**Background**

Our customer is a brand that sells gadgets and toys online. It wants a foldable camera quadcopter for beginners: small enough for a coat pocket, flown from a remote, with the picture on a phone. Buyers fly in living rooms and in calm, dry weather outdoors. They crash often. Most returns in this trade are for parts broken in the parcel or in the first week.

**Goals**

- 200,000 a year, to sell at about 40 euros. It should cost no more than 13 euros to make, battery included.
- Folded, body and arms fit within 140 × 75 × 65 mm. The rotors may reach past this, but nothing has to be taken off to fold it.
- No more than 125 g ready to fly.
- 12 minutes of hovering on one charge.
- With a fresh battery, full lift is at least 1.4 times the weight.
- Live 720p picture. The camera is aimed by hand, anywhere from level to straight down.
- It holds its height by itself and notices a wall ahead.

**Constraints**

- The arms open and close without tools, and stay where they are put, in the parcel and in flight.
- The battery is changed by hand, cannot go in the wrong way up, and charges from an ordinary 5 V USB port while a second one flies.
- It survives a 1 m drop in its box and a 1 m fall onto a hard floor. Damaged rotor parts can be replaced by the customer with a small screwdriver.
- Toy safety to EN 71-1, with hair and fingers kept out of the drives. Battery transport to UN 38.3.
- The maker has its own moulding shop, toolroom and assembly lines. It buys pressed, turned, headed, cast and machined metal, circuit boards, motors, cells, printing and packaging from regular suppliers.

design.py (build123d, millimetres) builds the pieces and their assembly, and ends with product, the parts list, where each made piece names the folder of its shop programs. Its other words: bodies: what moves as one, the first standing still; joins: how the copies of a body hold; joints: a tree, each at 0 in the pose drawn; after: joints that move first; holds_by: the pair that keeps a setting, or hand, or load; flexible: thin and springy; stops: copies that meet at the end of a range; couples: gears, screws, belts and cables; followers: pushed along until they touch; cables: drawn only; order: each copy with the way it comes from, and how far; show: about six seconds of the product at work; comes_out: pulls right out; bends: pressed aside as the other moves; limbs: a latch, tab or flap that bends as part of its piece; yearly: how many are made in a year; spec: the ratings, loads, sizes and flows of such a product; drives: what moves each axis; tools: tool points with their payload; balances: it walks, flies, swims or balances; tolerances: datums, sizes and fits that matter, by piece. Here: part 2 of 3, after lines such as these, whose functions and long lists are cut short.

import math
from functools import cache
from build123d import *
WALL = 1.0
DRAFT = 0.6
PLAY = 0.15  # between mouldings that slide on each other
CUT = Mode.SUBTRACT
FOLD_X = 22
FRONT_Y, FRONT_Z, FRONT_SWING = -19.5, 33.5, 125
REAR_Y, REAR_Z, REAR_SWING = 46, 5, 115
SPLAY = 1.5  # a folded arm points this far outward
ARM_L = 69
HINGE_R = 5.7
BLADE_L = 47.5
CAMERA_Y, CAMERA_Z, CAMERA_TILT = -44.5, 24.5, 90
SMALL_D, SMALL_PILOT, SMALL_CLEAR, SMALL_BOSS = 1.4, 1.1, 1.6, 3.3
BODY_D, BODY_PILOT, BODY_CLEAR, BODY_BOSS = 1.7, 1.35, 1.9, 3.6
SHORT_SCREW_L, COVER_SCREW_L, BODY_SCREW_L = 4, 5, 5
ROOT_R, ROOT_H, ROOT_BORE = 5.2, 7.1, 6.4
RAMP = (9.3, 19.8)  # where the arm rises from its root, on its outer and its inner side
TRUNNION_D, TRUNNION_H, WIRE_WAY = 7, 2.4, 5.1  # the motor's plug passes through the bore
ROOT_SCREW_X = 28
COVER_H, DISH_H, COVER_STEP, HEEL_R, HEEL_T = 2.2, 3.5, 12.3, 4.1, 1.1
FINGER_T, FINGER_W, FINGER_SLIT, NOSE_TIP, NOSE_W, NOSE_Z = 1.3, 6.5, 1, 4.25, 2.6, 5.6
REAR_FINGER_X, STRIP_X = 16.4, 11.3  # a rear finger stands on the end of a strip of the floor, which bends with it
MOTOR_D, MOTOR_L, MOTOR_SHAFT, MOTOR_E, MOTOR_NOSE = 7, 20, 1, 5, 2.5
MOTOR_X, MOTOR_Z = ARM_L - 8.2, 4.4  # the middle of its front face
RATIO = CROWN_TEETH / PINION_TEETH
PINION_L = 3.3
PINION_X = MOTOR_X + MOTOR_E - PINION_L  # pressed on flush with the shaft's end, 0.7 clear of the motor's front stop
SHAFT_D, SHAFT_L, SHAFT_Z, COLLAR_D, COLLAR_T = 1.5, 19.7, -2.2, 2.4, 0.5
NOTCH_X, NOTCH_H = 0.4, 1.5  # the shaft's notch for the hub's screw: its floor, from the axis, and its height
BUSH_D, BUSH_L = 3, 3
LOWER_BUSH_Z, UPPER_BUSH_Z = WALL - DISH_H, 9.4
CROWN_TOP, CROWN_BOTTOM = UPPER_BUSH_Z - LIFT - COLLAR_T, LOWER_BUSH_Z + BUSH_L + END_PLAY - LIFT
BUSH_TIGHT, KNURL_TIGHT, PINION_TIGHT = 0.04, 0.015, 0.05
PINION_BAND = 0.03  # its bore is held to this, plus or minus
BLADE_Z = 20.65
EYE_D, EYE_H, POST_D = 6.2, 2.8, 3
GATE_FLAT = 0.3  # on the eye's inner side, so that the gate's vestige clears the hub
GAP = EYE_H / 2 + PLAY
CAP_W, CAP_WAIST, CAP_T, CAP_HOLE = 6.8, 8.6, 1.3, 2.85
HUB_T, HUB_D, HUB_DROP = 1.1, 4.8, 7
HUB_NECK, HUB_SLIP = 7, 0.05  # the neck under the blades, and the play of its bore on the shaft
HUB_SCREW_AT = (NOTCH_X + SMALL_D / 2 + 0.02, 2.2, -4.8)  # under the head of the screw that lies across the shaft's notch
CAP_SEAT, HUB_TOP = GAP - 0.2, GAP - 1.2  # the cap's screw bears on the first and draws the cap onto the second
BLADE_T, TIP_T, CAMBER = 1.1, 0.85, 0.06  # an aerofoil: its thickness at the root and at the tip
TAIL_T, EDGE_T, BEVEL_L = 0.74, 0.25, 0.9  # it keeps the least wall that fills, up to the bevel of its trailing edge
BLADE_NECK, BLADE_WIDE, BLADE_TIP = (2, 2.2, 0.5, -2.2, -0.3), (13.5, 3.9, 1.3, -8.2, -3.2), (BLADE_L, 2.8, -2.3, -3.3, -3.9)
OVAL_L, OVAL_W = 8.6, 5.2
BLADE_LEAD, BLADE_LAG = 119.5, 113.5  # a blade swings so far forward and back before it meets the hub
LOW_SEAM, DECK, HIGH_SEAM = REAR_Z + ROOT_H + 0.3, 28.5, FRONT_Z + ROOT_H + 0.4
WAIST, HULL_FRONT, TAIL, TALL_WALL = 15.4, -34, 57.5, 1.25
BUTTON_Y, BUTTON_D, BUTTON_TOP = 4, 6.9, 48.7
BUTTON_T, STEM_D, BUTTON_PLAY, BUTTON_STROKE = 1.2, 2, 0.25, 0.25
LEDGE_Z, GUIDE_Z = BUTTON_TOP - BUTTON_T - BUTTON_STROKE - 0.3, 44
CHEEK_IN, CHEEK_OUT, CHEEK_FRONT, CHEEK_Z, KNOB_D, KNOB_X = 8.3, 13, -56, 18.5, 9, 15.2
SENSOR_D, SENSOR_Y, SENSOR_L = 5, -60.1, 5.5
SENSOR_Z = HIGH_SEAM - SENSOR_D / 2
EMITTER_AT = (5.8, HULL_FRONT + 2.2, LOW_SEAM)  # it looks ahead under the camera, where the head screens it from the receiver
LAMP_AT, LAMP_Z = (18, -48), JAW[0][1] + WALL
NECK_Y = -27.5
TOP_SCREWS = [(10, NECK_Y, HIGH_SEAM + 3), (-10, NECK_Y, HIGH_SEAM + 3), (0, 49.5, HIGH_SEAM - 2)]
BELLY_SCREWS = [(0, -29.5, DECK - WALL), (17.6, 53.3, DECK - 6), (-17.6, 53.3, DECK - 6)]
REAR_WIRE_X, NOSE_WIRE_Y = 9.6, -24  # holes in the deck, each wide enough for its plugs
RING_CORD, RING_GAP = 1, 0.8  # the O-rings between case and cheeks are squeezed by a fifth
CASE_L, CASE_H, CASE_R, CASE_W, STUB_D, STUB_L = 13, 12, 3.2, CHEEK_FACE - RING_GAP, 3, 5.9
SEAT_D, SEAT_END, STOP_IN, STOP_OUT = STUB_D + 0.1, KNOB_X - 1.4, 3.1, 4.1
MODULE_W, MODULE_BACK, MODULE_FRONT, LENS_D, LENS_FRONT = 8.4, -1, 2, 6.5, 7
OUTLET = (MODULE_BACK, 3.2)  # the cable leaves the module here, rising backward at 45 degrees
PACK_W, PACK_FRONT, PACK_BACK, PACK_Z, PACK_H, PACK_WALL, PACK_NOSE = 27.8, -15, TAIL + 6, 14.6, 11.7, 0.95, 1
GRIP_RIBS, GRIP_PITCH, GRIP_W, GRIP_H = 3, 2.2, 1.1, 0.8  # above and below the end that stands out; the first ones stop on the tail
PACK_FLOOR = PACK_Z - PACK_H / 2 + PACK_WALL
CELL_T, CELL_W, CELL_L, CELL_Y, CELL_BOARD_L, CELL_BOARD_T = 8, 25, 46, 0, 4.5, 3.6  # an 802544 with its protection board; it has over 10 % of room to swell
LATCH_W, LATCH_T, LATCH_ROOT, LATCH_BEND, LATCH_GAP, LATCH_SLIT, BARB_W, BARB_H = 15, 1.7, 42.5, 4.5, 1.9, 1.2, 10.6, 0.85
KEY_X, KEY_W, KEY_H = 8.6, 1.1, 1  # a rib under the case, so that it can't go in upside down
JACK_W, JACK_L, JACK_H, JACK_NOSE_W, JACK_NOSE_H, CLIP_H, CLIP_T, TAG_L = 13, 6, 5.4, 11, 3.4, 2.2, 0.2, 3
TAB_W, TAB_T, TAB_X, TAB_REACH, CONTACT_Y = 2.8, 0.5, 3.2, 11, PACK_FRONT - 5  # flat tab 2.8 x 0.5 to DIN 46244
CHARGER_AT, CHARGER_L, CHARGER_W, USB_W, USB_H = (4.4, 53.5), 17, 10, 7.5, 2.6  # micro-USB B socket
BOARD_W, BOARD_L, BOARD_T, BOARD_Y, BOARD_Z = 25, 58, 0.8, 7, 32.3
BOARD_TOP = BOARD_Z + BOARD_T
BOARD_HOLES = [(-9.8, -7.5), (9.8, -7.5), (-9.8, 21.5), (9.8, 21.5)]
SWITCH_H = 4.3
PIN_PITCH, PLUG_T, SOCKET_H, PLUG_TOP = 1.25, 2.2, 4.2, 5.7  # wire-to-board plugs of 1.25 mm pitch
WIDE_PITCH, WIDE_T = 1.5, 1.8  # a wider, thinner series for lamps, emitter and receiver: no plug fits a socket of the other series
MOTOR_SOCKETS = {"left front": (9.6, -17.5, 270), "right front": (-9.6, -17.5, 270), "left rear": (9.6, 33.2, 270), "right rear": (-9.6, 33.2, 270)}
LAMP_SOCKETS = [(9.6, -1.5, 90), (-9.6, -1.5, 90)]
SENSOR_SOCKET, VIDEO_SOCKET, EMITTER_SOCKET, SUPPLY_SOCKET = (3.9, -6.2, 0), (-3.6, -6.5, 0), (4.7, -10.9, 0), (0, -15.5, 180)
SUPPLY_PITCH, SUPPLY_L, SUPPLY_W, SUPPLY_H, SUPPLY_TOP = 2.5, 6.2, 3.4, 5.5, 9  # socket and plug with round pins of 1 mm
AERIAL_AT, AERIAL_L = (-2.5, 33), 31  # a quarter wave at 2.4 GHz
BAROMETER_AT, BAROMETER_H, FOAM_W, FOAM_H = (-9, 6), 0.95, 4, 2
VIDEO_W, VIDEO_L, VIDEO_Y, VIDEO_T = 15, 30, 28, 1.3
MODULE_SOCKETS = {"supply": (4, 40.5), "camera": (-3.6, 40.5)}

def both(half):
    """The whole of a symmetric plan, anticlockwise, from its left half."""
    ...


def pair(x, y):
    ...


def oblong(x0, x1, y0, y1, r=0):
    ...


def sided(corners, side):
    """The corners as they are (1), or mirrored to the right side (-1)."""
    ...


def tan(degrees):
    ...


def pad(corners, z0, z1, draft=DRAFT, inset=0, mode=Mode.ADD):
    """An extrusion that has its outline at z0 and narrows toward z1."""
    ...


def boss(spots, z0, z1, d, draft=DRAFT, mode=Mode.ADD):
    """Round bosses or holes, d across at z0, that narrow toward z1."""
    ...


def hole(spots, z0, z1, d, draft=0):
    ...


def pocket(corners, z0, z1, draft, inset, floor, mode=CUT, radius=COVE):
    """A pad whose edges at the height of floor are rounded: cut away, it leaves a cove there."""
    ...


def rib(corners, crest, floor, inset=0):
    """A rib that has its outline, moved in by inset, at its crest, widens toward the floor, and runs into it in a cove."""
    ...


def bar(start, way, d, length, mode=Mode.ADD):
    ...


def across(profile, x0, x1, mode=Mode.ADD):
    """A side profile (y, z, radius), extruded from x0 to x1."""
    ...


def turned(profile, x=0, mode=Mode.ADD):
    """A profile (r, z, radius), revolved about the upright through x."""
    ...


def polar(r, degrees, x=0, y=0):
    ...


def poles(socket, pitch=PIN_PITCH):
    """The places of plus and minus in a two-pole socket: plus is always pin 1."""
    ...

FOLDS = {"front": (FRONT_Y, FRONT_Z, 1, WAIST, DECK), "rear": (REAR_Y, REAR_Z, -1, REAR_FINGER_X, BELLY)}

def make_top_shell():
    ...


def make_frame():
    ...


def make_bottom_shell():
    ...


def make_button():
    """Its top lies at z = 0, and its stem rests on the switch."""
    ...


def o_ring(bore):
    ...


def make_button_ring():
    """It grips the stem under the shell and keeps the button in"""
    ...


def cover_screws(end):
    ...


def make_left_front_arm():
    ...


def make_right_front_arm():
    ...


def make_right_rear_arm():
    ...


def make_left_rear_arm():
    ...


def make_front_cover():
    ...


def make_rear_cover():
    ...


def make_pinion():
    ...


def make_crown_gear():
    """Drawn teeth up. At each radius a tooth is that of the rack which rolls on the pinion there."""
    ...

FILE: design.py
def shaft_profile():
    """Above its collar it keeps one diameter, which passes the upper bush and enters the hub."""
    r, collar = SHAFT_D / 2, CROWN_TOP - SHAFT_Z
    return [(0, 0), (r - 0.1, 0), (r, 0.3), (r, collar), (COLLAR_D / 2, collar), (COLLAR_D / 2, collar + COLLAR_T), (r, collar + COLLAR_T),
            (r, SHAFT_L - 0.2), (r - 0.05, SHAFT_L), (0, SHAFT_L)]


def make_rotor_shaft():
    """Its notch lies inside the hub, past the greatest bending."""
    notch = BLADE_Z + HUB_SCREW_AT[2] - SHAFT_Z
    with BuildPart() as shaft:
        turned(shaft_profile())
        pad(oblong(NOTCH_X, SHAFT_D, -SHAFT_D, SHAFT_D), notch - NOTCH_H / 2, notch + NOTCH_H / 2, 0, mode=CUT)
    return shaft.part


def make_bush():
    with BuildPart() as bush:
        boss([(0, 0)], 0, BUSH_L, BUSH_D, 0)
        hole([(0, 0)], 0, BUSH_L, SHAFT_D + 0.03)
        chamfer(bush.edges().filter_by(GeomType.CIRCLE), 0.1)
    return bush.part


def make_motor_can():
    with BuildPart() as can:
        boss([(0, 0)], 0, -MOTOR_L, MOTOR_D, 0)
        fillet(can.edges().group_by(Axis.Z)[-1], 0.4)
        boss([(0, 0)], 0, 0.5, MOTOR_NOSE, 0)
        hole([(0, 0)], -MOTOR_L, 0.4 - MOTOR_L, MOTOR_D - 1)
        hole([(0, 0)], 0.5, 2 - MOTOR_L, MOTOR_SHAFT + 0.06)
    return can.part


def make_motor_shaft():
    with BuildPart() as shaft:
        boss([(0, 0)], MOTOR_E, 3 - MOTOR_L, MOTOR_SHAFT, 0)
        chamfer(shaft.edges().group_by(Axis.Z)[-1], 0.1)
    return shaft.part


# ---------------------------------------------------------------- rotor

HINGES = pair(HINGE_R, 0)


def make_hub():
    """It slides on until its bore seats on the shaft's end; a screw from the side then locks it. A slide of the mould forms that side."""
    bore, shaft_end = (SHAFT_D + HUB_SLIP) / 2, SHAFT_Z + SHAFT_L - BLADE_Z
    with BuildPart() as hub:
        with BuildSketch(Plane.XY.offset(-GAP)):
            SlotCenterToCenter(2 * HINGE_R, EYE_D)
        extrude(amount=-HUB_T)
        boss([(0, 0)], -GAP, HUB_TOP, HUB_D, 1)
        boss([(0, 0)], -GAP - HUB_T, -HUB_DROP, HUB_NECK, 1)
        pad(oblong(-HUB_NECK, HUB_NECK, HUB_SCREW_AT[1], HUB_NECK), -GAP - HUB_T, -HUB_DROP - 1, 0, mode=CUT)
        turned([(0, -HUB_DROP), (bore + 0.15, -HUB_DROP), (bore, 0.3 - HUB_DROP), (bore, shaft_end), (0, shaft_end)], mode=CUT)
        bar(HUB_SCREW_AT, (0, -1, 0), SMALL_PILOT, SHORT_SCREW_L + 0.3, CUT)
        hole([(0, 0)], shaft_end, HUB_TOP, SMALL_PILOT)
        hole(HINGES, -GAP - HUB_T, -GAP, POST_D + 0.05)
    return hub.part


def make_hub_cap():
    """Its posts carry the blades and enter the hub; one screw from above holds it."""
    with BuildPart() as cap:
        with BuildSketch(Plane.XY.offset(GAP)):
            SlotCenterToCenter(2 * HINGE_R, CAP_W)
            Circle(CAP_WAIST / 2)
        extrude(amount=CAP_T)
        fillet(cap.faces().sort_by(Axis.Z)[-1].edges(), 0.35)
        boss(HINGES, GAP, -GAP - HUB_T, POST_D, 0.5)
        chamfer(cap.faces().group_by(Axis.Z)[0].edges(), 0.3)
        boss([(0, 0)], GAP, HUB_TOP, HUB_D - 0.1, 1)
        hole([(0, 0)], CAP_SEAT, GAP + CAP_T, CAP_HOLE)
        hole([(0, 0)], HUB_TOP, CAP_SEAT, SMALL_CLEAR)
    return cap.part


def blade_rows(count=24):
    """The blade flares from its neck, then tapers straight to its tip."""
    rows = []
    for k in range(count):
        x = BLADE_NECK[0] + (BLADE_L + 0.5 - BLADE_NECK[0]) * k / (count - 1)
        taper = (x - BLADE_WIDE[0]) / (BLADE_L - BLADE_WIDE[0])
        flare = math.sin(math.pi / 2 * min((x - BLADE_NECK[0]) / (BLADE_WIDE[0] - BLADE_NECK[0]), 1)) ** 1.3
        rows.append((x, *[neck + (wide + (tip - wide) * taper - neck) * flare for neck, wide, tip in zip(BLADE_NECK[1:], BLADE_WIDE[1:], BLADE_TIP[1:])]))
    return rows


def camber_line(row, share, lift=0):
    """The point of one row that lies at this share of the chord, from the leading edge."""
    x, y0, z0, y1, z1 = row
    return x, y0 + (y1 - y0) * share, z0 + (z1 - z0) * share + 4 * share * (1 - share) * CAMBER * (y0 - y1) * math.tanh(x / 8) + lift


def aerofoil(row):
    """A section with a round nose, thickest at a third of its chord, that tapers to a bevelled trailing edge."""
    thick, bevel = TIP_T + (BLADE_T - TIP_T) * (1 - row[0] / BLADE_L), 1 - BEVEL_L / (row[1] - row[3])
    stations = [(0.03, 0.55 * thick), (0.12, 0.87 * thick), (0.3, thick), (0.6, (2 * thick + TAIL_T) / 3), (bevel, TAIL_T)]  # share of the chord, thickness
    under, over = ([camber_line(row, share, way * t / 2) for share, t in stations] for way in (-1, 1))
    steps = [0.17, 0.35, 0.55, 0.77, 0.95]
    skin = Edge.make_spline([Vector(p) for p in (*reversed(under), camber_line(row, 0), *over)], parameters=[*[-u for u in reversed(steps)], 0, *steps])
    tail = [over[-1], camber_line(row, 1, EDGE_T / 2), camber_line(row, 1, -EDGE_T / 2), under[-1]]
    return Face(Wire([skin, *[Edge.make_line(a, b) for a, b in zip(tail, tail[1:])]]))


@cache
def make_anticlockwise_blade():
    sections = [aerofoil(row) for row in blade_rows()]
    with BuildPart() as blade:
        loft(sections)
        _, lead, _, trail, _ = BLADE_TIP
        pad([(0, -20), (BLADE_L, trail - 0.1, 1.4), (BLADE_L, lead + 0.1, 1.4), (0, 15)], -6, 4, 0, mode=Mode.INTERSECT)
        boss([(0, 0)], -EYE_H / 2, EYE_H / 2, EYE_D, 0)
        pad(oblong(-EYE_D, GATE_FLAT - EYE_D / 2, -EYE_D / 2, EYE_D / 2), -EYE_H / 2, EYE_H / 2, 0, mode=CUT)
        with BuildPart(mode=Mode.PRIVATE) as oval:
            with BuildSketch(Plane.XY.offset(EYE_H / 2)):
                with Locations((OVAL_L / 2 + 0.5, 0)):
                    SlotOverall(OVAL_L - 1, OVAL_W)
            extrude(amount=-EYE_H)
            add(blade.part, mode=CUT)
        add(max(oval.solids(), key=lambda s: s.center().Z))
        with BuildSketch(Plane.XY.offset(EYE_H / 2 - 0.3)):
            with Locations((OVAL_L - 2.9, 0)):
                SlotOverall(4.2, OVAL_W - 1.8)
        extrude(amount=1, mode=CUT)
        hole([(0, 0)], -EYE_H / 2, EYE_H / 2, POST_D + 0.2)
    return blade.part


def make_clockwise_blade():
    with BuildPart() as blade:
        add(mirror(make_anticlockwise_blade(), Plane.XZ, mode=Mode.PRIVATE))
    return blade.part


# ---------------------------------------------------------------- camera

def case_plan():
    return oblong(-CASE_L / 2, CASE_L / 2, -CASE_H / 2, CASE_H / 2, CASE_R)


def cable_notch(way):
    return oblong(OUTLET[0] - 3.5, OUTLET[0] - 0.8, way * (OUTLET[1] + 0.5), way * CASE_H)


def make_camera_case():
    """One of two like halves: the peg of each enters the hole of the other."""
    with BuildPart() as case:
        pad(case_plan(), 0, CASE_W, 1)
        fillet(case.faces().sort_by(Axis.Z)[-1].edges(), 1)
        pad(case_plan(), 0, CASE_W - WALL - 0.1, 1, WALL + 0.1, CUT)
        boss([(0, 0)], CASE_W, CASE_W + STUB_L, STUB_D, 0.5)
        pad(oblong(-STOP_OUT, -STOP_IN, -SEAT_D / 2, SEAT_D / 2), CASE_W, CHEEK_IN + WALL, 0)  # the lug that ends the tilt
        pad(oblong(MODULE_BACK - 2.6, MODULE_BACK - 0.15, -2.4, 2.4), 0, CASE_W - WALL / 2, -DRAFT)
        pad(oblong(MODULE_FRONT + 0.1, MODULE_FRONT + 1.25, -CASE_H / 2 + 0.6, CASE_H / 2 - 0.6), LENS_D / 2 + 0.1, CASE_W - WALL / 2, -DRAFT)
        boss([(MODULE_BACK - 1.4, 1.1)], 0, -1.5, 1.1, 0)
        hole([(MODULE_BACK - 1.4, -1.1)], 0, 3, 1.15)
        bar((MODULE_FRONT + 2, 0, 0), (1, 0, 0), LENS_D + 0.1, 5, CUT)
        for way in (1, -1):
            pad(oblong(0, 1.1, way * (MODULE_W / 2 + 0.08), way * (CASE_H - WALL) / 2), 0, CASE_W - WALL / 2, -DRAFT)
            pad(cable_notch(way), 0, 0.6, 0, mode=CUT)
    return case.part


def make_friction_ring():
    return o_ring(STUB_D)


def make_camera():
    with BuildPart() as camera:
        pad(oblong(-MODULE_W / 2, MODULE_W / 2, -MODULE_W / 2, MODULE_W / 2), MODULE_BACK, MODULE_FRONT, 0)
        boss([(0, 0)], MODULE_FRONT, LENS_FRONT, LENS_D, 0)
        hole([(0, 0)], LENS_FRONT, LENS_FRONT - 0.7, 4.8, 63)
    return camera.part


def make_sensor():
    """The infrared receiver. Its lens lies at the origin and looks along -y."""
    with BuildPart() as sensor:
        bar((0, 0, 0), (0, 1, 0), SENSOR_D, SENSOR_L)
        fillet(sensor.edges().sort_by(Axis.Y)[0], 0.5)
        bar((0, 3.3, 0), (0, 1, 0), SENSOR_D + 0.7, 0.8)
    return sensor.part


def led():
    with BuildPart() as body:
        turned([(0, 0), (1.9, 0), (1.9, 1), (1.5, 1), (1.5, 5.2, 1.45), (0, 5.2)])
        pad(oblong(-1.5, 1.5, -0.25, 0.25), 0, -1.5, 0)  # leads, clipped
    return body.part


def make_lamp():
    return led()


def make_emitter():
    return led()


# ---------------------------------------------------------------- battery module

PACK_PEGS = [*pair(PACK_W / 2 - 2.2, PACK_FRONT + 2.2), *pair(PACK_W / 2 - 2.2, PACK_BACK - 2.2)]


def pack_plan():
    return oblong(-PACK_W / 2, PACK_W / 2, PACK_FRONT, PACK_BACK, 1.5)


def pack_ports(way, mode=CUT):
    """The halves of the openings for the power socket and the USB socket."""
    pad(oblong(-JACK_NOSE_W / 2 - 0.05, JACK_NOSE_W / 2 + 0.05, PACK_FRONT - 1, PACK_FRONT + 1.5), 0, way * (JACK_NOSE_H / 2 + 0.05), 0, mode=mode)
    pad(oblong(PACK_W / 2 - 1.5, PACK_W / 2 + 1, CHARGER_AT[1] - USB_W / 2 - 0.15, CHARGER_AT[1] + USB_W / 2 + 0.15), 0, way * (USB_H / 2 + 0.1), 0, mode=mode)


def pack_half(way):
    """What the two halves of the closed case share. Their seam lies at z = 0."""
    skin, floor, inner = way * PACK_H / 2, way * (PACK_H / 2 - PACK_WALL), PACK_W / 2 - PACK_WALL / 2
    pad(pack_plan(), 0, skin, 1)
    pocket(pack_plan(), 0, floor, 1, PACK_WALL, floor)
    pack_ports(way)
    for x, y in PACK_PEGS:
        pad(oblong(x - 1.55, x + 1.55, y - 1.55, y + 1.55), 0, floor, -DRAFT)
    # the nose is chamfered, so that it finds the bay's mouth
    across([(PACK_FRONT + 0.5, floor - way * 1.1), (PACK_FRONT + 1.6, floor), (PACK_FRONT + 0.5, floor)], 1 - inner, inner - 1)
    across([(PACK_FRONT - 1, skin - way * (PACK_NOSE + 1)), (PACK_FRONT + PACK_NOSE + 1, skin + way), (PACK_FRONT - 1, skin + way)], -PACK_W, PACK_W, CUT)
    rib(oblong(-5, 5, PACK_FRONT + JACK_L + 1.1, PACK_FRONT + JACK_L + 2.2), way * 1.6, floor)  # behind the socket
    for k in range(GRIP_RIBS):
        pad(oblong(1.5 - inner, inner - 1.5, TAIL + k * GRIP_PITCH, TAIL + k * GRIP_PITCH + GRIP_W), skin, skin + way * GRIP_H, 3)


def make_battery_case():
    floor, skin = PACK_FLOOR - PACK_Z, -PACK_H / 2
    with BuildPart() as case:
        pack_half(-1)
        boss(PACK_PEGS, 0, 1.5, 1.2, 0)
        # ribs half a millimetre from both ends of the pouch; the front one lies under the protection board
        rib(oblong(-9, 9, CELL_Y + CELL_BOARD_L - 1.5, CELL_Y + CELL_BOARD_L - 0.5), floor + 1.7, floor)
        rib(oblong(-9, 9, CELL_Y + CELL_L + 0.5, CELL_Y + CELL_L + 1.5), floor + 2.8, floor)
        for x in (CHARGER_AT[0] - 6, CHARGER_AT[0] + 5):
            rib(oblong(x - 0.5, x + 0.5, CHARGER_AT[1] - 4.5, CHARGER_AT[1] + 4.5), -USB_H / 2 - BOARD_T, floor)
        across([(PACK_FRONT + 1.5, skin), (PACK_FRONT + 3, skin - KEY_H), (PACK_FRONT + 9, skin - KEY_H), (PACK_FRONT + 10.5, skin)],
               KEY_X - KEY_W / 2, KEY_X + KEY_W / 2)
    return case.part


def make_battery_lid():
    top, catch, inner = PACK_H / 2, TAIL - TALL_WALL - PLAY, PACK_W / 2 - PACK_WALL / 2
    with BuildPart() as lid:
        pack_half(1)
        hole(PACK_PEGS, 0, top - PACK_WALL, 1.25)
        # the latch: a thick tongue on a beam across the lid. A pinch on the ribs frees its barb; its end lands on the case before it bends too far
        across([(LATCH_ROOT - 6, top - PACK_WALL), (LATCH_ROOT - 4, top - LATCH_T), (LATCH_ROOT, top - LATCH_T), (LATCH_ROOT, top - PACK_WALL)], -inner, inner)
        pad(oblong(-LATCH_W / 2 - 0.5, LATCH_W / 2 + 0.5, LATCH_ROOT, PACK_BACK - PACK_WALL / 2), top - LATCH_T, top - PACK_WALL, 0)
        for side in (1, -1):
            pad(sided(oblong(LATCH_W / 2, LATCH_W / 2 + LATCH_SLIT, LATCH_ROOT, PACK_BACK + 1), side), top + GRIP_H, 0, mode=CUT)
        pad(oblong(-LATCH_W / 2 - 0.5, LATCH_W / 2 + 0.5, PACK_BACK - 2, PACK_BACK + 1), 0, LATCH_GAP, 0, mode=CUT)
        across([(catch - 3.4, top), (catch, top), (catch, top + BARB_H), (catch - 0.4, top + BARB_H)], -BARB_W / 2, BARB_W / 2)
    return lid.part


def make_cell():
    with BuildPart() as cell:
        pad(oblong(-CELL_W / 2, CELL_W / 2, CELL_BOARD_L, CELL_L), 0, CELL_T, 0)
        fillet(cell.edges().filter_by(Axis.Y), CELL_T * 0.3)
        pad(oblong(0.75 - CELL_W / 2, CELL_W / 2 - 0.75, 0, CELL_BOARD_L), (CELL_T - CELL_BOARD_T) / 2, (CELL_T + CELL_BOARD_T) / 2, 0)  # the board, under tape
    return cell.part


def make_power_socket():
    """Its mouth lies at the origin and faces -y."""
    with BuildPart() as socket:
        pad(oblong(-JACK_NOSE_W / 2, JACK_NOSE_W / 2, 0, PACK_WALL + 0.2), -JACK_NOSE_H / 2, JACK_NOSE_H / 2, 0)
        pad(oblong(-JACK_W / 2, JACK_W / 2, PACK_WALL + 0.1, 1 + JACK_L), -JACK_H / 2, JACK_H / 2, 0)
        for x, _ in pair(TAB_X, 0):
            pad(oblong(x - TAB_W / 2 - 0.2, x + TAB_W / 2 + 0.2, 0, JACK_L + 0.5), -TAB_T / 2 - 0.2, TAB_T / 2 + 0.2, 0, mode=CUT)
            pad(oblong(x - TAB_W / 2 - 0.2, x + TAB_W / 2 + 0.2, 1.5, JACK_L + 1), -CLIP_H / 2, CLIP_H / 2, 0, mode=CUT)
    return socket.part


def make_socket_clip():
    """A fork of spring strip whose two leaves pinch the tab, with a solder tag behind."""
    back, root, pinch = JACK_L + 1, CLIP_H / 2, TAB_T / 2 - 0.1
    half = [(back, root), (back - 1, root), (3, pinch + CLIP_T), (2, pinch + CLIP_T + 0.5), (2, pinch + 0.5), (3, pinch), (back - 1, root - CLIP_T),
            (back - CLIP_T, root - CLIP_T)]
    with BuildPart() as clip:
        across([*half, *[(y, -z) for y, z in reversed(half)]], -TAB_W / 2, TAB_W / 2)
        pad(oblong(-1, 1, back, back + TAG_L), -CLIP_T / 2, CLIP_T / 2, 0)
    return clip.part


def make_charger():
    under = -USB_H / 2 - BOARD_T
    with BuildPart() as charger:
        pad(oblong(-CHARGER_L / 2, CHARGER_L / 2 - 0.1, -CHARGER_W / 2, CHARGER_W / 2), under, -USB_H / 2, 0)
        pad(oblong(CHARGER_L / 2 - 4.5, CHARGER_L / 2 + 0.9, -USB_W / 2, USB_W / 2), -USB_H / 2, USB_H / 2, 0)
        pad(oblong(CHARGER_L / 2 - 3, CHARGER_L / 2 + 0.9, -3.45, 3.45), -0.95, 0.95, 0, mode=CUT)  # micro-USB B
        pad(oblong(-4, 0, -2.5, 2.5), -USB_H / 2, 0.2, 0)
    return charger.part


CONTACT_PLAN = both([(1.6, -5.8, 0.5), (1.6, -2.3, 0.3), (2.3, -2.3, 0.3), (2.3, 2.3, 0.3), (TAB_W / 2, 2.3, 0.3), (TAB_W / 2, TAB_REACH - 0.8, 0.3),
                     (TAB_W / 2 - 0.5, TAB_REACH, 0.3)])
CONTACT_EYE, CONTACT_EYE_D = -4, 1.4


def make_contact():
    with BuildPart() as contact:
        pad(CONTACT_PLAN, 0, TAB_T, 0)
        hole([(0, 0)], 0, TAB_T, SMALL_CLEAR)
        hole([(0, CONTACT_EYE)], 0, TAB_T, CONTACT_EYE_D)
    return contact.part


# ---------------------------------------------------------------- electronics

BOARD_CORNER = 1.5


def make_flight_board():
    with BuildPart() as board:
        with BuildSketch():
            RectangleRounded(BOARD_W, BOARD_L, BOARD_CORNER)
        extrude(amount=BOARD_T)
        hole([(x, y - BOARD_Y) for x, y in BOARD_HOLES], 0, BOARD_T, SMALL_CLEAR)
    return board.part


def plug_plan(pins, pitch, thick, grow=0):
    x, y = (pins - 1) * pitch / 2 + 0.95 + grow, thick / 2 + grow
    return both([(x, -y), (x, y - 0.5 - grow / 2), (x - 0.5 + grow / 2, y)])  # the bevels key it


def socket(pins, pitch=PIN_PITCH, thick=PLUG_T):
    half = (pins - 1) * pitch / 2 + 1.5
    with BuildPart() as body:
        pad(oblong(-half, half, -1.6, 1.6), 0, SOCKET_H, 0)
        pad(plug_plan(pins, pitch, thick), 1.7, SOCKET_H, 0, mode=CUT)
    return body.part


def plug(pins, pitch=PIN_PITCH, thick=PLUG_T):
    with BuildPart() as body:
        pad(plug_plan(pins, pitch, thick, 0.02), 1.7, SOCKET_H + 0.5, 0)
        pad(plug_plan(pins, pitch, thick, 0.4), SOCKET_H + 0.5, PLUG_TOP, 0)
    return body.part


def make_socket_2():
    return socket(2)


def make_plug_2():
    return plug(2)


def make_wide_socket_2():
    return socket(2, WIDE_PITCH, WIDE_T)


def make_wide_plug_2():
    return plug(2, WIDE_PITCH, WIDE_T)


def make_wide_socket_3():
    return socket(3, WIDE_PITCH, WIDE_T)


def make_wide_plug_3():
    return plug(3, WIDE_PITCH, WIDE_T)


def make_socket_3():
    return socket(3)


def make_plug_3():
    return plug(3)


def make_socket_4():
    return socket(4)


def make_plug_4():
    return plug(4)


def supply_plan(inset):
    x, y = SUPPLY_L / 2 - inset, SUPPLY_W / 2 - inset
    return both([(x, -y), (x, y - 0.7), (x - 0.7, y)])  # the bevels key it


def make_supply_socket():
    with BuildPart() as body:
        pad(supply_plan(0), 0, SUPPLY_H, 0)
        pad(supply_plan(0.5), 1.5, SUPPLY_H, 0, mode=CUT)
    return body.part


def make_supply_plug():
    with BuildPart() as body:
        pad(supply_plan(0.48), 1.5, SUPPLY_H + 0.2, 0)
        pad(supply_plan(0), SUPPLY_H + 0.2, SUPPLY_TOP, 0)
    return body.part


def make_switch_body():
    with BuildPart() as body:
        pad(oblong(-3, 3, -3, 3), 0, 3.5, 0)
        hole([(0, 0)], 3.5, 2.7 - BUTTON_STROKE, 3.7)
        for y in (-2.25, 2.25):
            pad(oblong(-4.5, 4.5, y - 0.35, y + 0.35), 0, 0.3, 0)
    return body.part


def make_switch_plunger():
    with BuildPart() as plunger:
        boss([(0, 0)], 2.7, SWITCH_H, 3.5, 0)
        chamfer(plunger.faces().sort_by(Axis.Z)[-1].edges(), 0.15)
    return plunger.part


def make_barometer():
    with BuildPart() as chip:
        pad(oblong(-1, 1, -1.25, 1.25), 0, BAROMETER_H, 0)
    return chip.part


def make_foam():
    with BuildPart() as foam:
        pad(oblong(-FOAM_W / 2, FOAM_W / 2, -FOAM_W / 2, FOAM_W / 2, 0.5), 0, FOAM_H, 0)
    return foam.part


def make_video_module():
    with BuildPart() as module:
        for side in (1, -1):
            pad(sided(oblong(5, VIDEO_W / 2, 1 - VIDEO_L / 2, VIDEO_L / 2 - 1), side), 0, 0.5, 0)  # foam tape
        pad(oblong(-VIDEO_W / 2, VIDEO_W / 2, -VIDEO_L / 2, VIDEO_L / 2, 1), 0.5, VIDEO_T, 0)
        pad(oblong(-6, 6, -12, 2), VIDEO_T, VIDEO_T + 1.5, 0)  # shield
    return module.part


@cache
def screw(d, length):
    """A thread-forming pan head screw with a cross recess."""
    head, high = 0.95 * d, 0.83 * d
    with BuildPart() as body:
        turned([(0, -length), (0.15, -length), (d / 2, 0.8 * d - length), (d / 2, 0), (head, 0), (head, 0.48 * d), (0.68 * d, high), (0, high)])
        for x, y in ((0.5, 0.12), (0.12, 0.5)):
            pad(oblong(-x * d, x * d, -y * d, y * d), high, high / 2, 8, mode=CUT)
    return body.part


def make_short_screw():
    return screw(SMALL_D, SHORT_SCREW_L)


def make_cover_screw():
    return screw(SMALL_D, COVER_SCREW_L)


def make_body_screw():
    return screw(BODY_D, BODY_SCREW_L)


# ---------------------------------------------------------------- places

LIMBS = {"left front": (1, "front"), "right front": (-1, "front"), "left rear": (1, "rear"), "right rear": (-1, "rear")}
ROTORS = {"left front": (-47, -115, -135), "right front": (-64, -71.5, 59), "left rear": (-43, -101.5, 73), "right rear": (223, 117, 97)}
CLOCKWISE, ANTICLOCKWISE = ("left front", "right rear"), ("right front", "left rear")


def arm_place(limb):
    side, end = LIMBS[limb]
    y, z, way = (FRONT_Y, FRONT_Z, 1) if end == "front" else (REAR_Y, REAR_Z, -1)
    return Pos(side * FOLD_X, y, z) * Rot(0, 0, way * (90 - side * SPLAY))


def on_arm(limb, x, y, z):
    return tuple((arm_place(limb) * Pos(x, y, z)).position)


def hub_place(limb):
    return Pos(on_arm(limb, ARM_L, 0, BLADE_Z)) * Rot(0, 0, ROTORS[limb][0])


def blade_place(limb, k):
    return Pos((hub_place(limb) * Pos(HINGES[k])).position) * Rot(0, 0, ROTORS[limb][1 + k])


CAMERA_PLACE = Location(Plane((0, CAMERA_Y, CAMERA_Z), x_dir=(0, -1, 0), z_dir=(1, 0, 0)))


# ---------------------------------------------------------------- the assembly

DOWN = Rot(180, 0, 0)
Z_TO_X = Rot(0, 90, 0)
BATTERY_PLACE = Pos(0, 0, PACK_Z)
SWITCH_PLACE = Pos(0, BUTTON_Y, BOARD_TOP)


def on_board(x, y, turn=0):
    return Pos(x, y, BOARD_TOP) * Rot(0, 0, turn)


TWO_POLE = [on_board(*at) for at in MOTOR_SOCKETS.values()]
WIDE = [on_board(*at) for at in (*LAMP_SOCKETS, EMITTER_SOCKET)]
THREE_POLE = [on_board(*VIDEO_SOCKET), Pos(*MODULE_SOCKETS["supply"], DECK + VIDEO_T)]
FOUR_POLE = Pos(*MODULE_SOCKETS["camera"], DECK + VIDEO_T)


if __name__ == "__main__":
    front_cover, rear_cover, hub, cap, case = make_front_cover(), make_rear_cover(), make_hub(), make_hub_cap(), make_camera_case()
    clockwise, anticlockwise = make_clockwise_blade(), make_anticlockwise_blade()
    can, motor_shaft, pinion, crown, shaft, bush = make_motor_can(), make_motor_shaft(), make_pinion(), make_crown_gear(), make_rotor_shaft(), make_bush()
    short_screw, cover_screw, body_screw, lamp, contact = make_short_screw(), make_cover_screw(), make_body_screw(), make_lamp(), make_contact()
    socket_2, plug_2, socket_3, plug_3 = make_socket_2(), make_plug_2(), make_socket_3(), make_plug_3()
    wide_socket, wide_plug, ring, clip = make_wide_socket_2(), make_wide_plug_2(), make_friction_ring(), make_socket_clip()
    assembly = Compound(children=[
        make_bottom_shell(),  # Bottom shell-1
        make_frame(),  # Frame-1
        make_top_shell(),  # Top shell-1
        Pos(0, BUTTON_Y, BUTTON_TOP) * make_button(),  # Button-1

        Pos(0, BUTTON_Y, GUIDE_Z - BUTTON_PLAY - RING_CORD / 2) * make_button_ring(),  # Button ring-1
        arm_place("left front") * make_left_front_arm(),  # Left front arm-1
        arm_place("right front") * make_right_front_arm(),  # Right front arm-1
        arm_place("left rear") * make_left_rear_arm(),  # Left rear arm-1
        arm_place("right rear") * make_right_rear_arm(),  # Right rear arm-1
        *[arm_place(n) * front_cover for n in LIMBS if "front" in n],  # Front cover
        *[arm_place(n) * rear_cover for n in LIMBS if "rear" in n],  # Rear cover
        *[arm_place(n) * Pos(x, y, -COVER_H) * DOWN * cover_screw for n in LIMBS for x, y in cover_screws(LIMBS[n][1])],  # Cover screw
        *[arm_place(n) * Pos(MOTOR_X, 0, MOTOR_Z) * Z_TO_X * can for n in LIMBS],  # Motor
        *[arm_place(n) * Pos(MOTOR_X, 0, MOTOR_Z) * Z_TO_X * motor_shaft for n in LIMBS],  # Motor shaft
        *[arm_place(n) * Pos(PINION_X, 0, MOTOR_Z) * Z_TO_X * pinion for n in LIMBS],  # Pinion
        *[arm_place(n) * Pos(ARM_L, 0, CROWN_TOP) * DOWN * crown for n in LIMBS],  # Crown gear
        *[hub_place(n) * Pos(0, 0, SHAFT_Z - BLADE_Z) * shaft for n in LIMBS],  # Rotor shaft
        *[arm_place(n) * Pos(ARM_L, 0, z) * bush for n in LIMBS for z in (UPPER_BUSH_Z, LOWER_BUSH_Z)],  # Bush
        *[hub_place(n) * hub for n in LIMBS],  # Hub
        *[hub_place(n) * cap for n in LIMBS],  # Hub cap
        *[blade_place(n, k) * clockwise for n in CLOCKWISE for k in (0, 1)],  # Clockwise blade
        *[blade_place(n, k) * anticlockwise for n in ANTICLOCKWISE for k in (0, 1)],  # Anticlockwise blade
        *[hub_place(n) * Pos(0, 0, CAP_SEAT) * short_screw for n in LIMBS],  # Short screw
        *[on_board(x, y) * short_screw for x, y in BOARD_HOLES],  # Short screw
        *[Pos(x, y, PACK_Z + TAB_T / 2) * short_screw for x, y in pair(TAB_X, CONTACT_Y)],  # Short screw
        *[hub_place(n) * Pos(HUB_SCREW_AT) * Rot(-90, 0, 0) * short_screw for n in LIMBS],  # Short screw
        *[Pos(x, y, z - WALL) * DOWN * body_screw for x, y, z in BELLY_SCREWS + TOP_SCREWS],  # Body screw
        *[CAMERA_PLACE * Rot(a, 0, 0) * case for a in (0, 180)],  # Camera case
        *[CAMERA_PLACE * Pos(0, 0, side * (CASE_W + RING_GAP / 2)) * ring for side in (1, -1)],  # Friction ring
        CAMERA_PLACE * Z_TO_X * make_camera(),  # Camera-1
        Pos(0, SENSOR_Y, SENSOR_Z) * make_sensor(),  # Obstacle sensor-1
        Pos(EMITTER_AT) * Rot(90, 0, 0) * make_emitter(),  # Infrared emitter-1
        *[Pos(x, y, LAMP_Z + 1) * DOWN * lamp for x, y in pair(*LAMP_AT)],  # Lamp
        Pos(0, VIDEO_Y, DECK) * make_video_module(),  # Video module-1
        Pos(0, BOARD_Y, BOARD_Z) * make_flight_board(),  # Flight board-1
        *[at * socket_2 for at in TWO_POLE],  # Two-pole socket
        *[at * plug_2 for at in TWO_POLE],  # Two-pole plug
        *[at * wide_socket for at in WIDE],  # Wide two-pole socket
        *[at * wide_plug for at in WIDE],  # Wide two-pole plug
        on_board(*SENSOR_SOCKET) * make_wide_socket_3(),  # Wide three-pole socket-1
        on_board(*SENSOR_SOCKET) * make_wide_plug_3(),  # Wide three-pole plug-1
        *[at * socket_3 for at in THREE_POLE],  # Three-pole socket
        *[at * plug_3 for at in THREE_POLE],  # Three-pole plug
        FOUR_POLE * make_socket_4(),  # Four-pole socket-1
        FOUR_POLE * make_plug_4(),  # Four-pole plug-1
        on_board(*SUPPLY_SOCKET) * make_supply_socket(),  # Supply socket-1
        on_board(*SUPPLY_SOCKET) * make_supply_plug(),  # Supply plug-1
        SWITCH_PLACE * make_switch_body(),  # Switch-1
        SWITCH_PLACE * make_switch_plunger(),  # Switch plunger-1
        on_board(*BAROMETER_AT) * make_barometer(),  # Barometer-1
        on_board(*BAROMETER_AT) * Pos(0, 0, BAROMETER_H) * make_foam(),  # Barometer foam-1
        *[Pos(x, y, PACK_Z - TAB_T / 2) * contact for x, y in pair(TAB_X, CONTACT_Y)],  # Battery contact
        BATTERY_PLACE * make_battery_case(),  # Battery case-1
        BATTERY_PLACE * make_battery_lid(),  # Battery lid-1
        Pos(0, CELL_Y, PACK_FLOOR) * make_cell(),  # Cell-1
        BATTERY_PLACE * Pos(0, PACK_FRONT) * make_power_socket(),  # Power socket-1
        *[BATTERY_PLACE * Pos(x, y) * clip for x, y in pair(TAB_X, PACK_FRONT)],  # Socket clip
        BATTERY_PLACE * Pos(CHARGER_AT) * make_charger(),  # Charger-1
    ])


# ---------------------------------------------------------------- the product

ORANGE, BLACK = "#f57d14 plastic", "#2a2a2e plastic"
UP, UNDER = [0, 0, 1], [0, 0, -1]
MOTOR_NAME = "coreless motor 7 x 20, shaft 1, 3.7 V, 55000 rpm"
JACK_NAME = "battery socket, 2 poles for tabs 2.8 x 0.5, 10 A"
SWITCH_NAME = "tactile switch 6 x 6 x 4.3, surface mount, 1.6 N"
# the motor gives 0.95 mN m at its rated 1.6 A, and 1.33 mN m at the 2.2 A to which the controller holds it; the gear stage passes on 85 %
MOTOR_RATED, MOTOR_PEAK, MOTOR_RPM, GEAR_YIELD = 0.00095, 0.00133, 55000, 0.85
MOTOR_OHMS, MOTOR_LIMIT = 0.74, 2.2
THRUST = 0.46  # newtons, of one rotor with 3.7 V at its motor, and 0.39 with 3.3 V; a hover takes 0.27 N and 2.3 mN m, at 6600 rpm and 2.6 V


def copies(name, numbers):
    return [f"{name}-{k}" for k in numbers]


def made(material, finish, *names):
    return {name: {"folder": name.lower().replace(" ", "_"), "material": material, "finish": finish} for name in names}


def bought(name, material, finish, grams):
    return {"bought": name, "material": material, "finish": finish, "grams": grams}


def arm_way(limb, x, y, z):
    return list(Vector(on_arm(limb, x, y, z)) - Vector(on_arm(limb, 0, 0, 0)))


def put(names, way, travel):
    return {"put": names if isinstance(names, list) else [names], "from": way, "travel": travel}


bodies, joins, joints, stops, couples, drives, limbs, followers, arm_steps, rotor_steps, hub_steps = {"body": []}, [], [], [], [], [], [], [], {}, {}, {}
OPEN = {f"{n} fold": FRONT_SWING if "front" in n else REAR_SWING for n in LIMBS}
SPREAD = {f"{n} blade {j + 1}": (ROTORS[n][0] + 180 * j - ROTORS[n][1 + j] + 180) % 360 - 180 for n in LIMBS for j in (0, 1)}
for k, (n, (side, end)) in enumerate(LIMBS.items(), 1):
    front = end == "front"
    channel, lid, floor = f"{n.capitalize()} arm-1", f"{end.capitalize()} cover-{(k - 1) % 2 + 1}", "Frame-1" if front else "Bottom shell-1"
    motor, spindle, driver, gear, axle, carrier, top = (f"{name}-{k}" for name in ("Motor", "Motor shaft", "Pinion", "Crown gear", "Rotor shaft", "Hub", "Hub cap"))
    upper, lower = copies("Bush", (2 * k - 1, 2 * k))
    hand, order = ("Clockwise blade", CLOCKWISE) if n in CLOCKWISE else ("Anticlockwise blade", ANTICLOCKWISE)
    blades = copies(hand, (2 * order.index(n) + 1, 2 * order.index(n) + 2))
    lid_screws, cap_screw, hub_screw = copies("Cover screw", range(4 * k - 3, 4 * k + 1)), f"Short screw-{k}", f"Short screw-{k + 10}"
    spin = -1 if n in CLOCKWISE else 1
    fold_y, fold_z, _, face, foot = FOLDS[end]
    bodies |= {f"{n} arm": [channel, lid, motor, upper, lower, *lid_screws], f"{n} motor": [spindle, driver], f"{n} rotor": [gear, axle, carrier, top, cap_screw, hub_screw]}
    joins += [[upper, channel, "press"], [lower, lid, "press"], [driver, spindle, "press"], [gear, axle, "press"]]
    first = {name: angle for name, angle in list(OPEN.items())[:min(k - 1, 2)]}
    joints += [{"name": f"{n} fold", "type": "hinge", "on": "body", "moves": f"{n} arm", "at": on_arm(n, 0, 0, 0),
                "axis": [0, 0, -side if front else side], "range": [0, OPEN[f"{n} fold"]],
                "holds_by": [floor, channel], "lifted": True, **({"after": first} if first else {})},
               {"name": f"{n} rotor", "type": "hinge", "on": f"{n} arm", "moves": f"{n} rotor", "at": on_arm(n, ARM_L, 0, 0), "axis": [0, 0, spin], "after": OPEN},
               {"name": f"{n} motor", "type": "hinge", "on": f"{n} arm", "moves": f"{n} motor", "at": on_arm(n, MOTOR_X, 0, MOTOR_Z), "axis": arm_way(n, 1, 0, 0)}]
    stops += [{"joint": f"{n} fold", "at": at, "between": [channel, floor]} for at in (0, OPEN[f"{n} fold"])]
    couples.append({"follows": f"{n} motor", "drive": f"{n} rotor", "ratio": spin * RATIO, "between": [driver, gear]})
    drives.append({"joint": f"{n} rotor", "by": [motor, spindle], "rated": round(MOTOR_RATED * RATIO * GEAR_YIELD, 4),
                   "peak": round(MOTOR_PEAK * RATIO * GEAR_YIELD, 4), "speed": round(6 * MOTOR_RPM / RATIO)})
    half, root = FINGER_W / 2 + 0.1, (face - FINGER_T / 2, foot) if front else (STRIP_X, foot + WALL / 2)
    x0, x1 = sorted((side * (face - FINGER_T - 0.1 if front else STRIP_X + 0.15), side * (FOLD_X - HEEL_R - 0.05)))
    limbs.append({"name": f"{n} detent", "of": floor,
                  "box": [[x0, fold_y - half, foot + (0.15 if front else -0.1)], [x1, fold_y + half, fold_z + ROOT_H + 0.1]],
                  "at": [side * root[0], fold_y, root[1]], "axis": [0, -side, 0], "range": [0, 5 if front else 7]})
    followers.append({"joint": f"{n} detent", "between": [f"{n} detent", channel], "toward": -1})
    for j, blade in enumerate(blades):
        hinge, twin = f"{n} blade {j + 1}", f"{n} blade {2 - j}"
        bodies[hinge] = [blade]
        joints.append({"name": hinge, "type": "hinge", "on": f"{n} rotor", "moves": hinge, "at": tuple(blade_place(n, j).position), "axis": UP,
                       "range": sorted((SPREAD[hinge] - spin * BLADE_LAG, SPREAD[hinge] + spin * BLADE_LEAD)),
                       "after": {**OPEN, twin: SPREAD[twin]}, "holds_by": "load"})
        stops += [{"joint": hinge, "at": at, "between": [blade, carrier]} for at in joints[-1]["range"]]
    hub_steps[n] = put(hub_screw, [*polar(1, ROTORS[n][0] + 90), 0], 12)
    rotor_steps[n] = [{"group": f"{n} propeller", "steps": [{"put": [top]}, *[put(blade, UNDER, 8) for blade in blades], put(carrier, UNDER, 10),
                                                            put(cap_screw, UP, 8)]}]
    arm_steps[n] = [{"group": f"{n} motor unit", "steps": [{"put": [motor, spindle]}, put(driver, arm_way(n, 1, 0, 0), 6)]},
                    {"group": f"{n} gear unit", "steps": [{"put": [axle]}, put(gear, UNDER, 16)]},
                    {"group": f"{n} cover unit", "steps": [{"put": [lid]}, put(lower, UP, 6)]},
                    {"group": f"{n} arm unit", "steps": [{"put": [channel]}, put(upper, UNDER, 16), put(f"@{n} gear unit", UNDER, 26),
                                                         put(f"@{n} motor unit", UNDER, 12), put(f"@{n} cover unit", UNDER, 6), put(lid_screws, UNDER, 36),
                                                         *([] if front else [put(f"@{n} propeller", UP, 15), hub_steps[n]])]}]

BOARD_SOCKETS = [*copies("Two-pole socket", range(1, len(TWO_POLE) + 1)), *copies("Wide two-pole socket", range(1, len(WIDE) + 1)),
                 "Wide three-pole socket-1", "Three-pole socket-1", "Supply socket-1"]
VIDEO_SOCKETS = ["Three-pole socket-2", "Four-pole socket-1"]
PLUGS = [name.replace("socket", "plug") for name in BOARD_SOCKETS + VIDEO_SOCKETS]
LATCH_AT = [0, LATCH_ROOT, PACK_Z + (PACK_H - LATCH_T) / 2]


def lead(d, colour, **runs):
    """A wire that runs straight from corner to corner on each body named, and takes each corner in a bend of 3.2 diameters."""
    corners = [(body.replace("_", " "), Vector(spot)) for body, spots in runs.items() for spot in spots]
    ways = [(b - a).normalized() for (_, a), (_, b) in zip(corners, corners[1:])]
    through = [(*corners[0], ways[0])]
    for (body, spot), a, b in zip(corners[1:], ways, ways[1:]):
        reach = 3.2 * d * tan(a.get_angle(b) / 2)
        through += [(body, spot - a * reach, a), (body, spot + b * reach, b)] if reach > 0.2 else [(body, spot, (a + b).normalized())]
    through.append((*corners[-1], ways[-1]))
    return {"d": d, "finish": f"{colour} plastic", "through": [[body, [round(v, 2) for v in spot], [round(v, 3) for v in way]] for body, spot, way in through]}


PLUG_Z, MODULE_PLUG_Z, HEADROOM = BOARD_TOP + PLUG_TOP, DECK + VIDEO_T + PLUG_TOP, 44
OUTLET_Y, OUTLET_Z = CAMERA_Y - OUTLET[0], CAMERA_Z + OUTLET[1]


def motor_lead(limb, pole, colour):
    """From the motor's cap along the arm, past its screw boss, up through the trunnion and over to its plug; pole 0 is plus.
    The motors are ordered with leads of 80 and 110 mm and their plugs on, which pass trunnion and deck."""
    (side, end), socket = LIMBS[limb], MOTOR_SOCKETS[limb]
    pin = poles(socket)[pole]
    behind = 1 if pin[1] > socket[1] else -1  # which of the pair this lead is, from the nose to the tail
    beside, apart, low = 2.4, 0.5, 2.6
    in_arm = [(MOTOR_X - MOTOR_L + 0.4, beside, MOTOR_Z), (ROOT_SCREW_X - 4, beside, MOTOR_Z), (RAMP[0], apart, low), (0, apart, low), (0, apart, low + 3)]
    if end == "front":
        fold_y, fold_z, top = FRONT_Y + behind * apart, FRONT_Z, HEADROOM + 1.6
        over = [(side * FOLD_X, fold_y, top), (side * (FOLD_X - 6), fold_y, top), (*pin, top)]
    else:
        fold_y, fold_z, top = REAR_Y - behind * apart, REAR_Z, HEADROOM - 2 - behind * apart
        over = [(side * FOLD_X, fold_y, DECK - 5.5), (side * REAR_WIRE_X, fold_y, DECK - 5.5), (side * REAR_WIRE_X, fold_y, top), (*pin, top)]
    return lead(0.8, colour, **{f"{limb} arm": [on_arm(limb, a, behind * side * b, c) for a, b, c in in_arm]},
                body=[(side * FOLD_X, fold_y, fold_z + ROOT_H + TRUNNION_H / 2), *over, (*pin, PLUG_Z)])


cables = [motor_lead(n, pole, colour) for n in LIMBS for pole, colour in enumerate(("red", "blue") if n in CLOCKWISE else ("white", "black"))]
for pole, (side, colour) in enumerate(((1, "red"), (-1, "black"))):
    eye, pin, top = (side * TAB_X, CONTACT_Y + CONTACT_EYE), poles(SUPPLY_SOCKET, SUPPLY_PITCH)[pole], BOARD_TOP + SUPPLY_TOP
    cables.append(lead(1.3, colour, body=[(*eye, PACK_Z), (*eye, PACK_Z + 3), (pin[0], NOSE_WIRE_Y, DECK - 3), (pin[0], NOSE_WIRE_Y, top + 4.3),
                                          (*pin, top + 4.3), (*pin, top)]))
    # in the battery: the main lead bends round to its tag; the charger's lead lies in the corner beside the pouch
    tag_y, tag_z, corner, high = PACK_FRONT + JACK_L + TAG_L, PACK_Z - 0.75, side * (CELL_W / 2 - 0.3), PACK_FLOOR + CELL_T + 0.2
    start = (CHARGER_AT[0] - 2 + side * 3.5, CHARGER_AT[1] - 2 + side * 1.5)
    cables += [lead(1.3, colour, battery=[(side * 10, CELL_Y, tag_z), (side * 10, tag_y, tag_z), (side * TAB_X, tag_y, tag_z)]),
               lead(0.6, colour, battery=[(*start, PACK_Z - USB_H / 2), (*start, PACK_Z + 1.8), (corner, start[1], PACK_Z + 1.8), (corner, CELL_Y + CELL_L + 1, high),
                                          (corner, CELL_Y + CELL_BOARD_L + 1.5, high), (corner - side * 1.2, CELL_Y + 2, high),
                                          (corner - side * 1.2, CELL_Y + 2, PACK_FLOOR + (CELL_T + CELL_BOARD_T) / 2)])]
    for lamp_side, (lamp_x, lamp_y), at in zip((1, -1), pair(*LAMP_AT), LAMP_SOCKETS):
        leg, x, z, pin = lamp_x - lamp_side * side * 1.2, lamp_side * (13.8 - side * 0.35), LAMP_Z + 2.1, poles(at, WIDE_PITCH)[pole]
        cables.append(lead(0.5, colour, body=[(leg, lamp_y + 0.25, z), (leg, lamp_y + 5, z), (x, NECK_Y - 4, z), (x, pin[1] - 5, z), (*pin, z), (*pin, PLUG_Z)]))
    leg, pin, z = EMITTER_AT[0] - side * 1.2, poles(EMITTER_SOCKET, WIDE_PITCH)[pole], PLUG_Z + 2.6
    cables.append(lead(0.5, colour, body=[(leg, EMITTER_AT[1] + 1.5, LOW_SEAM), (leg, NOSE_WIRE_Y - 3, LOW_SEAM), (leg, NOSE_WIRE_Y - 3, LOW_SEAM + 6),
                                          (pin[0], NOSE_WIRE_Y, DECK - 3), (pin[0], NOSE_WIRE_Y, z), (*pin, z), (*pin, PLUG_Z)]))
camera_pin, supply_pin, over_board = MODULE_SOCKETS["camera"], MODULE_SOCKETS["supply"], HEADROOM - 2
camera_lead = lead(0.8, "black", body=[(0, CAMERA_Y - 0.5, HEADROOM - 4), (0, CAMERA_Y - 0.5, HEADROOM), (-5.8, NECK_Y - 5, HEADROOM), (-5.8, BUTTON_Y, HEADROOM),
                                       (-5.8, AERIAL_AT[1], over_board), (*camera_pin, over_board), (*camera_pin, MODULE_PLUG_Z)])
camera_lead["through"][:0] = [["camera", [0, OUTLET_Y + out, OUTLET_Z + out], [0, 1, 1]] for out in (0, 3)]  # a slack loop from the case to the head
video_front = VIDEO_Y - VIDEO_L / 2
cables += [camera_lead,
           lead(1, "grey", body=[(*VIDEO_SOCKET[:2], PLUG_Z), (*VIDEO_SOCKET[:2], over_board), (supply_pin[0], BUTTON_Y - 3, over_board), (*supply_pin, over_board),
                                 (*supply_pin, MODULE_PLUG_Z)]),
           lead(1, "grey", body=[(0, SENSOR_Y + SENSOR_L, SENSOR_Z), (0, SENSOR_Y + SENSOR_L + 2, SENSOR_Z), (5.8, CAMERA_Y, HEADROOM),
                                 (5.8, NOSE_WIRE_Y + 6, HEADROOM), (*SENSOR_SOCKET[:2], HEADROOM), (*SENSOR_SOCKET[:2], PLUG_Z)]),
           lead(0.8, "grey", body=[(0, video_front, DECK + 0.9), (0, video_front - 3, DECK + 0.9), (0, video_front - 3, DECK - 4.5), (0, video_front + 5 - AERIAL_L, DECK - 4.5)]),
           lead(0.8, "grey", body=[(*AERIAL_AT, BOARD_TOP), (*AERIAL_AT, BOARD_TOP + 9), (AERIAL_AT[0], AERIAL_AT[1] + 9 - AERIAL_L, BOARD_TOP + 9)])]

product = {
    "name": "Folding camera quadcopter",
    "yearly": 200000,
    "pieces": {
        **made("ABS", ORANGE, "Bottom shell", "Frame", "Top shell", "Button"),
        **made("ABS", BLACK, "Left front arm", "Right front arm", "Left rear arm", "Right rear arm", "Front cover", "Rear cover", "Hub", "Hub cap",
               "Camera case", "Battery case", "Battery lid"),
        **made("PP", BLACK, "Clockwise blade", "Anticlockwise blade"),
        **made("PA6", "white plastic", "Pinion"),
        **made("acetal (POM)", "white plastic", "Crown gear"),
        **made("stainless steel 304", "stainless steel", "Rotor shaft"),
        **made("brass C260", "tin", "Battery contact"),
        **made("FR4", "green", "Flight board"),
        "Cover screw": {"bought": f"TAPPING {SMALL_D}x{COVER_SCREW_L}", "finish": "blackened steel"},
        "Short screw": {"bought": f"TAPPING {SMALL_D}x{SHORT_SCREW_L}", "finish": "blackened steel"},
        "Body screw": {"bought": f"TAPPING {BODY_D}x{BODY_SCREW_L}"},
        "Motor": bought(MOTOR_NAME, "steel, nickel plated", "nickel", 3.31),
        "Motor shaft": bought(MOTOR_NAME, "stainless steel", "steel", 0.18),
        "Bush": bought("sintered bronze bush 1.5 x 3 x 3", "sintered bronze SINT-A50, oil-soaked", "bronze", 0.1),
        "Camera": bought("camera module 720p with lens, 8.4 x 8.4, 3.3 V", "plastic and glass", "black plastic", 0.7),
        "Friction ring": {"bought": f"ORING {STUB_D}x{RING_CORD}", "material": "rubber NBR"},
        "Button ring": {"bought": f"ORING {STEM_D}x{RING_CORD}", "material": "rubber NBR"},
        "Obstacle sensor": bought("infrared receiver 38 kHz, 5 mm round, 3 V", "epoxy", "black plastic", 0.2),
        "Infrared emitter": bought("infrared LED 3 mm, 940 nm, 1.3 V 50 mA", "epoxy", "dark grey plastic", 0.1),
        "Lamp": bought("LED 3 mm white, 3 V 10 mA", "epoxy", "clear", 0.1),
        "Video module": bought("Wi-Fi video module 2.4 GHz, 3.7 V 0.8 W, on foam tape", "FR4", "green", 2),
        "Two-pole socket": bought("board socket 1.25 mm pitch, 2 poles, 2.5 A", "PA66", "white plastic", 0.06),
        "Two-pole plug": bought("keyed crimp plug 1.25 mm pitch, 2 poles, 2.5 A", "PA66", "white plastic", 0.04),
        "Wide two-pole socket": bought("board socket 1.5 mm pitch, 2 poles, 1 A", "PA66", "white plastic", 0.07),
        "Wide two-pole plug": bought("keyed crimp plug 1.5 mm pitch, 2 poles, 1 A", "PA66", "white plastic", 0.04),
        "Wide three-pole socket": bought("board socket 1.5 mm pitch, 3 poles, 1 A", "PA66", "white plastic", 0.09),
        "Wide three-pole plug": bought("keyed crimp plug 1.5 mm pitch, 3 poles, 1 A", "PA66", "white plastic", 0.05),
        "Three-pole socket": bought("board socket 1.25 mm pitch, 3 poles, 2 A", "PA66", "white plastic", 0.08),
        "Three-pole plug": bought("keyed crimp plug 1.25 mm pitch, 3 poles, 2 A", "PA66", "white plastic", 0.05),
        "Four-pole socket": bought("board socket 1.25 mm pitch, 4 poles, 2 A", "PA66", "white plastic", 0.1),
        "Four-pole plug": bought("keyed crimp plug 1.25 mm pitch, 4 poles, 2 A", "PA66", "white plastic", 0.06),
        "Supply socket": bought("board socket with 2 round pins of 1 mm, 10 A", "PA66", "white plastic", 0.2),
        "Supply plug": bought("keyed plug for 2 round pins of 1 mm, 10 A", "PA66", "white plastic", 0.2),
        "Switch": bought(SWITCH_NAME, "pa6", "black plastic", 0.25),
        "Switch plunger": bought(SWITCH_NAME, "pom", "grey plastic", 0.025),
        "Barometer": bought("pressure sensor BMP280, 3 V", "steel lid on laminate", "steel", 0.01),
        "Barometer foam": bought("open-cell foam pad 4 x 4 x 2", "foam", "dark grey", 0.002),
        "Cell": bought("lithium polymer pouch cell 802544, 3.7 V, 0.85 Ah, 15 C, 8 x 25 x 46 with protection board and thermistor", "cell in aluminium foil", "aluminium", 17),
        "Power socket": bought(JACK_NAME, "PA66", "white plastic", 0.5),
        "Socket clip": {**bought(JACK_NAME, "phosphor bronze", "tin", 0.06), "flexible": True},
        "Charger": bought("lithium charger board with micro-USB socket, 5 V 0.4 A", "FR4", "blue", 0.6),
    },
    "bodies": {**bodies, "camera": ["Camera case-1", "Camera case-2", "Camera-1", "Friction ring-1", "Friction ring-2"], "button": ["Button-1", "Button ring-1"],
               "plunger": ["Switch plunger-1"],
               "battery": ["Battery case-1", "Battery lid-1", "Cell-1", "Power socket-1", "Socket clip-1", "Socket clip-2", "Charger-1"]},
    "joins": [*joins, ["Camera case-1", "Camera case-2", "glue"], ["Charger-1", "Battery case-1", "glue"], ["Lamp-1", "Frame-1", "glue"],
              ["Lamp-2", "Frame-1", "glue"], ["Obstacle sensor-1", "Frame-1", "glue"], ["Infrared emitter-1", "Frame-1", "glue"],
              ["Barometer foam-1", "Barometer-1", "glue"],  # by one spot, clear of the sensor's port
              ["Cell-1", "Battery case-1", "glue"], ["Video module-1", "Frame-1", "glue"],  # both by adhesive tape
              ["Battery lid-1", "Battery case-1", "weld"],  # ultrasonic; the ridge that melts into the seam isn't drawn
              ["Button ring-1", "Button-1", "press"],  # stretched onto the stem
              *[[a, b, "press"] for a, b in zip(PLUGS, BOARD_SOCKETS + VIDEO_SOCKETS)],  # held by their contacts, and pulled by hand
              *[[name, "Video module-1", "solder"] for name in VIDEO_SOCKETS],
              *[[name, "Flight board-1", "solder"] for name in (*BOARD_SOCKETS, "Switch-1", "Barometer-1")]],
    "joints": [*joints,
               {"name": "camera tilt", "type": "hinge", "on": "body", "moves": "camera", "at": [0, CAMERA_Y, CAMERA_Z], "axis": [1, 0, 0],
                "range": [0, CAMERA_TILT], "holds_by": ["Friction ring-1", "Frame-1"]},  # both rings hold it
               {"name": "button", "type": "slide", "on": "body", "moves": "button", "at": [0, BUTTON_Y, BUTTON_TOP], "axis": UNDER,
                "range": [-BUTTON_PLAY, BUTTON_STROKE]},
               {"name": "switch", "type": "slide", "on": "body", "moves": "plunger", "at": [0, BUTTON_Y, BOARD_TOP + SWITCH_H], "axis": UNDER,
                "range": [0, BUTTON_STROKE]},
               {"name": "battery", "type": "slide", "on": "body", "moves": "battery", "at": [0, TAIL, PACK_Z], "axis": [0, 1, 0],
                "range": [0, TAIL - PACK_FRONT + 1], "comes_out": True, "after": {"battery latch": LATCH_BEND}}],
    "stops": [*stops, *[{"joint": "camera tilt", "at": at, "between": ["Camera case-1", "Frame-1"]} for at in (0, CAMERA_TILT)],
              {"joint": "button", "at": -BUTTON_PLAY, "between": ["Button ring-1", "Top shell-1"]}],
    "couples": couples,
    "tolerances": {"Pinion": {"features": [{"at": [(MOTOR_SHAFT - PINION_TIGHT) / 2, 0, PINION_L / 2], "size": [-PINION_BAND, PINION_BAND]}]}},
    "limbs": [*limbs, {"name": "battery latch", "of": "Battery lid-1", "box": [[-LATCH_W / 2 - 0.3, LATCH_ROOT, 1], [LATCH_W / 2 + 0.3, PACK_BACK + 4, PACK_H / 2 + 1.5]],
                       "at": LATCH_AT, "axis": [-1, 0, 0], "range": [0, LATCH_BEND]}],
    "followers": [*followers, {"joint": "switch", "between": ["Switch plunger-1", "Button-1"], "toward": -1}],
    "bends": [[f"Socket clip-{k}", f"Battery contact-{k}"] for k in (1, 2)],
    "drives": drives,
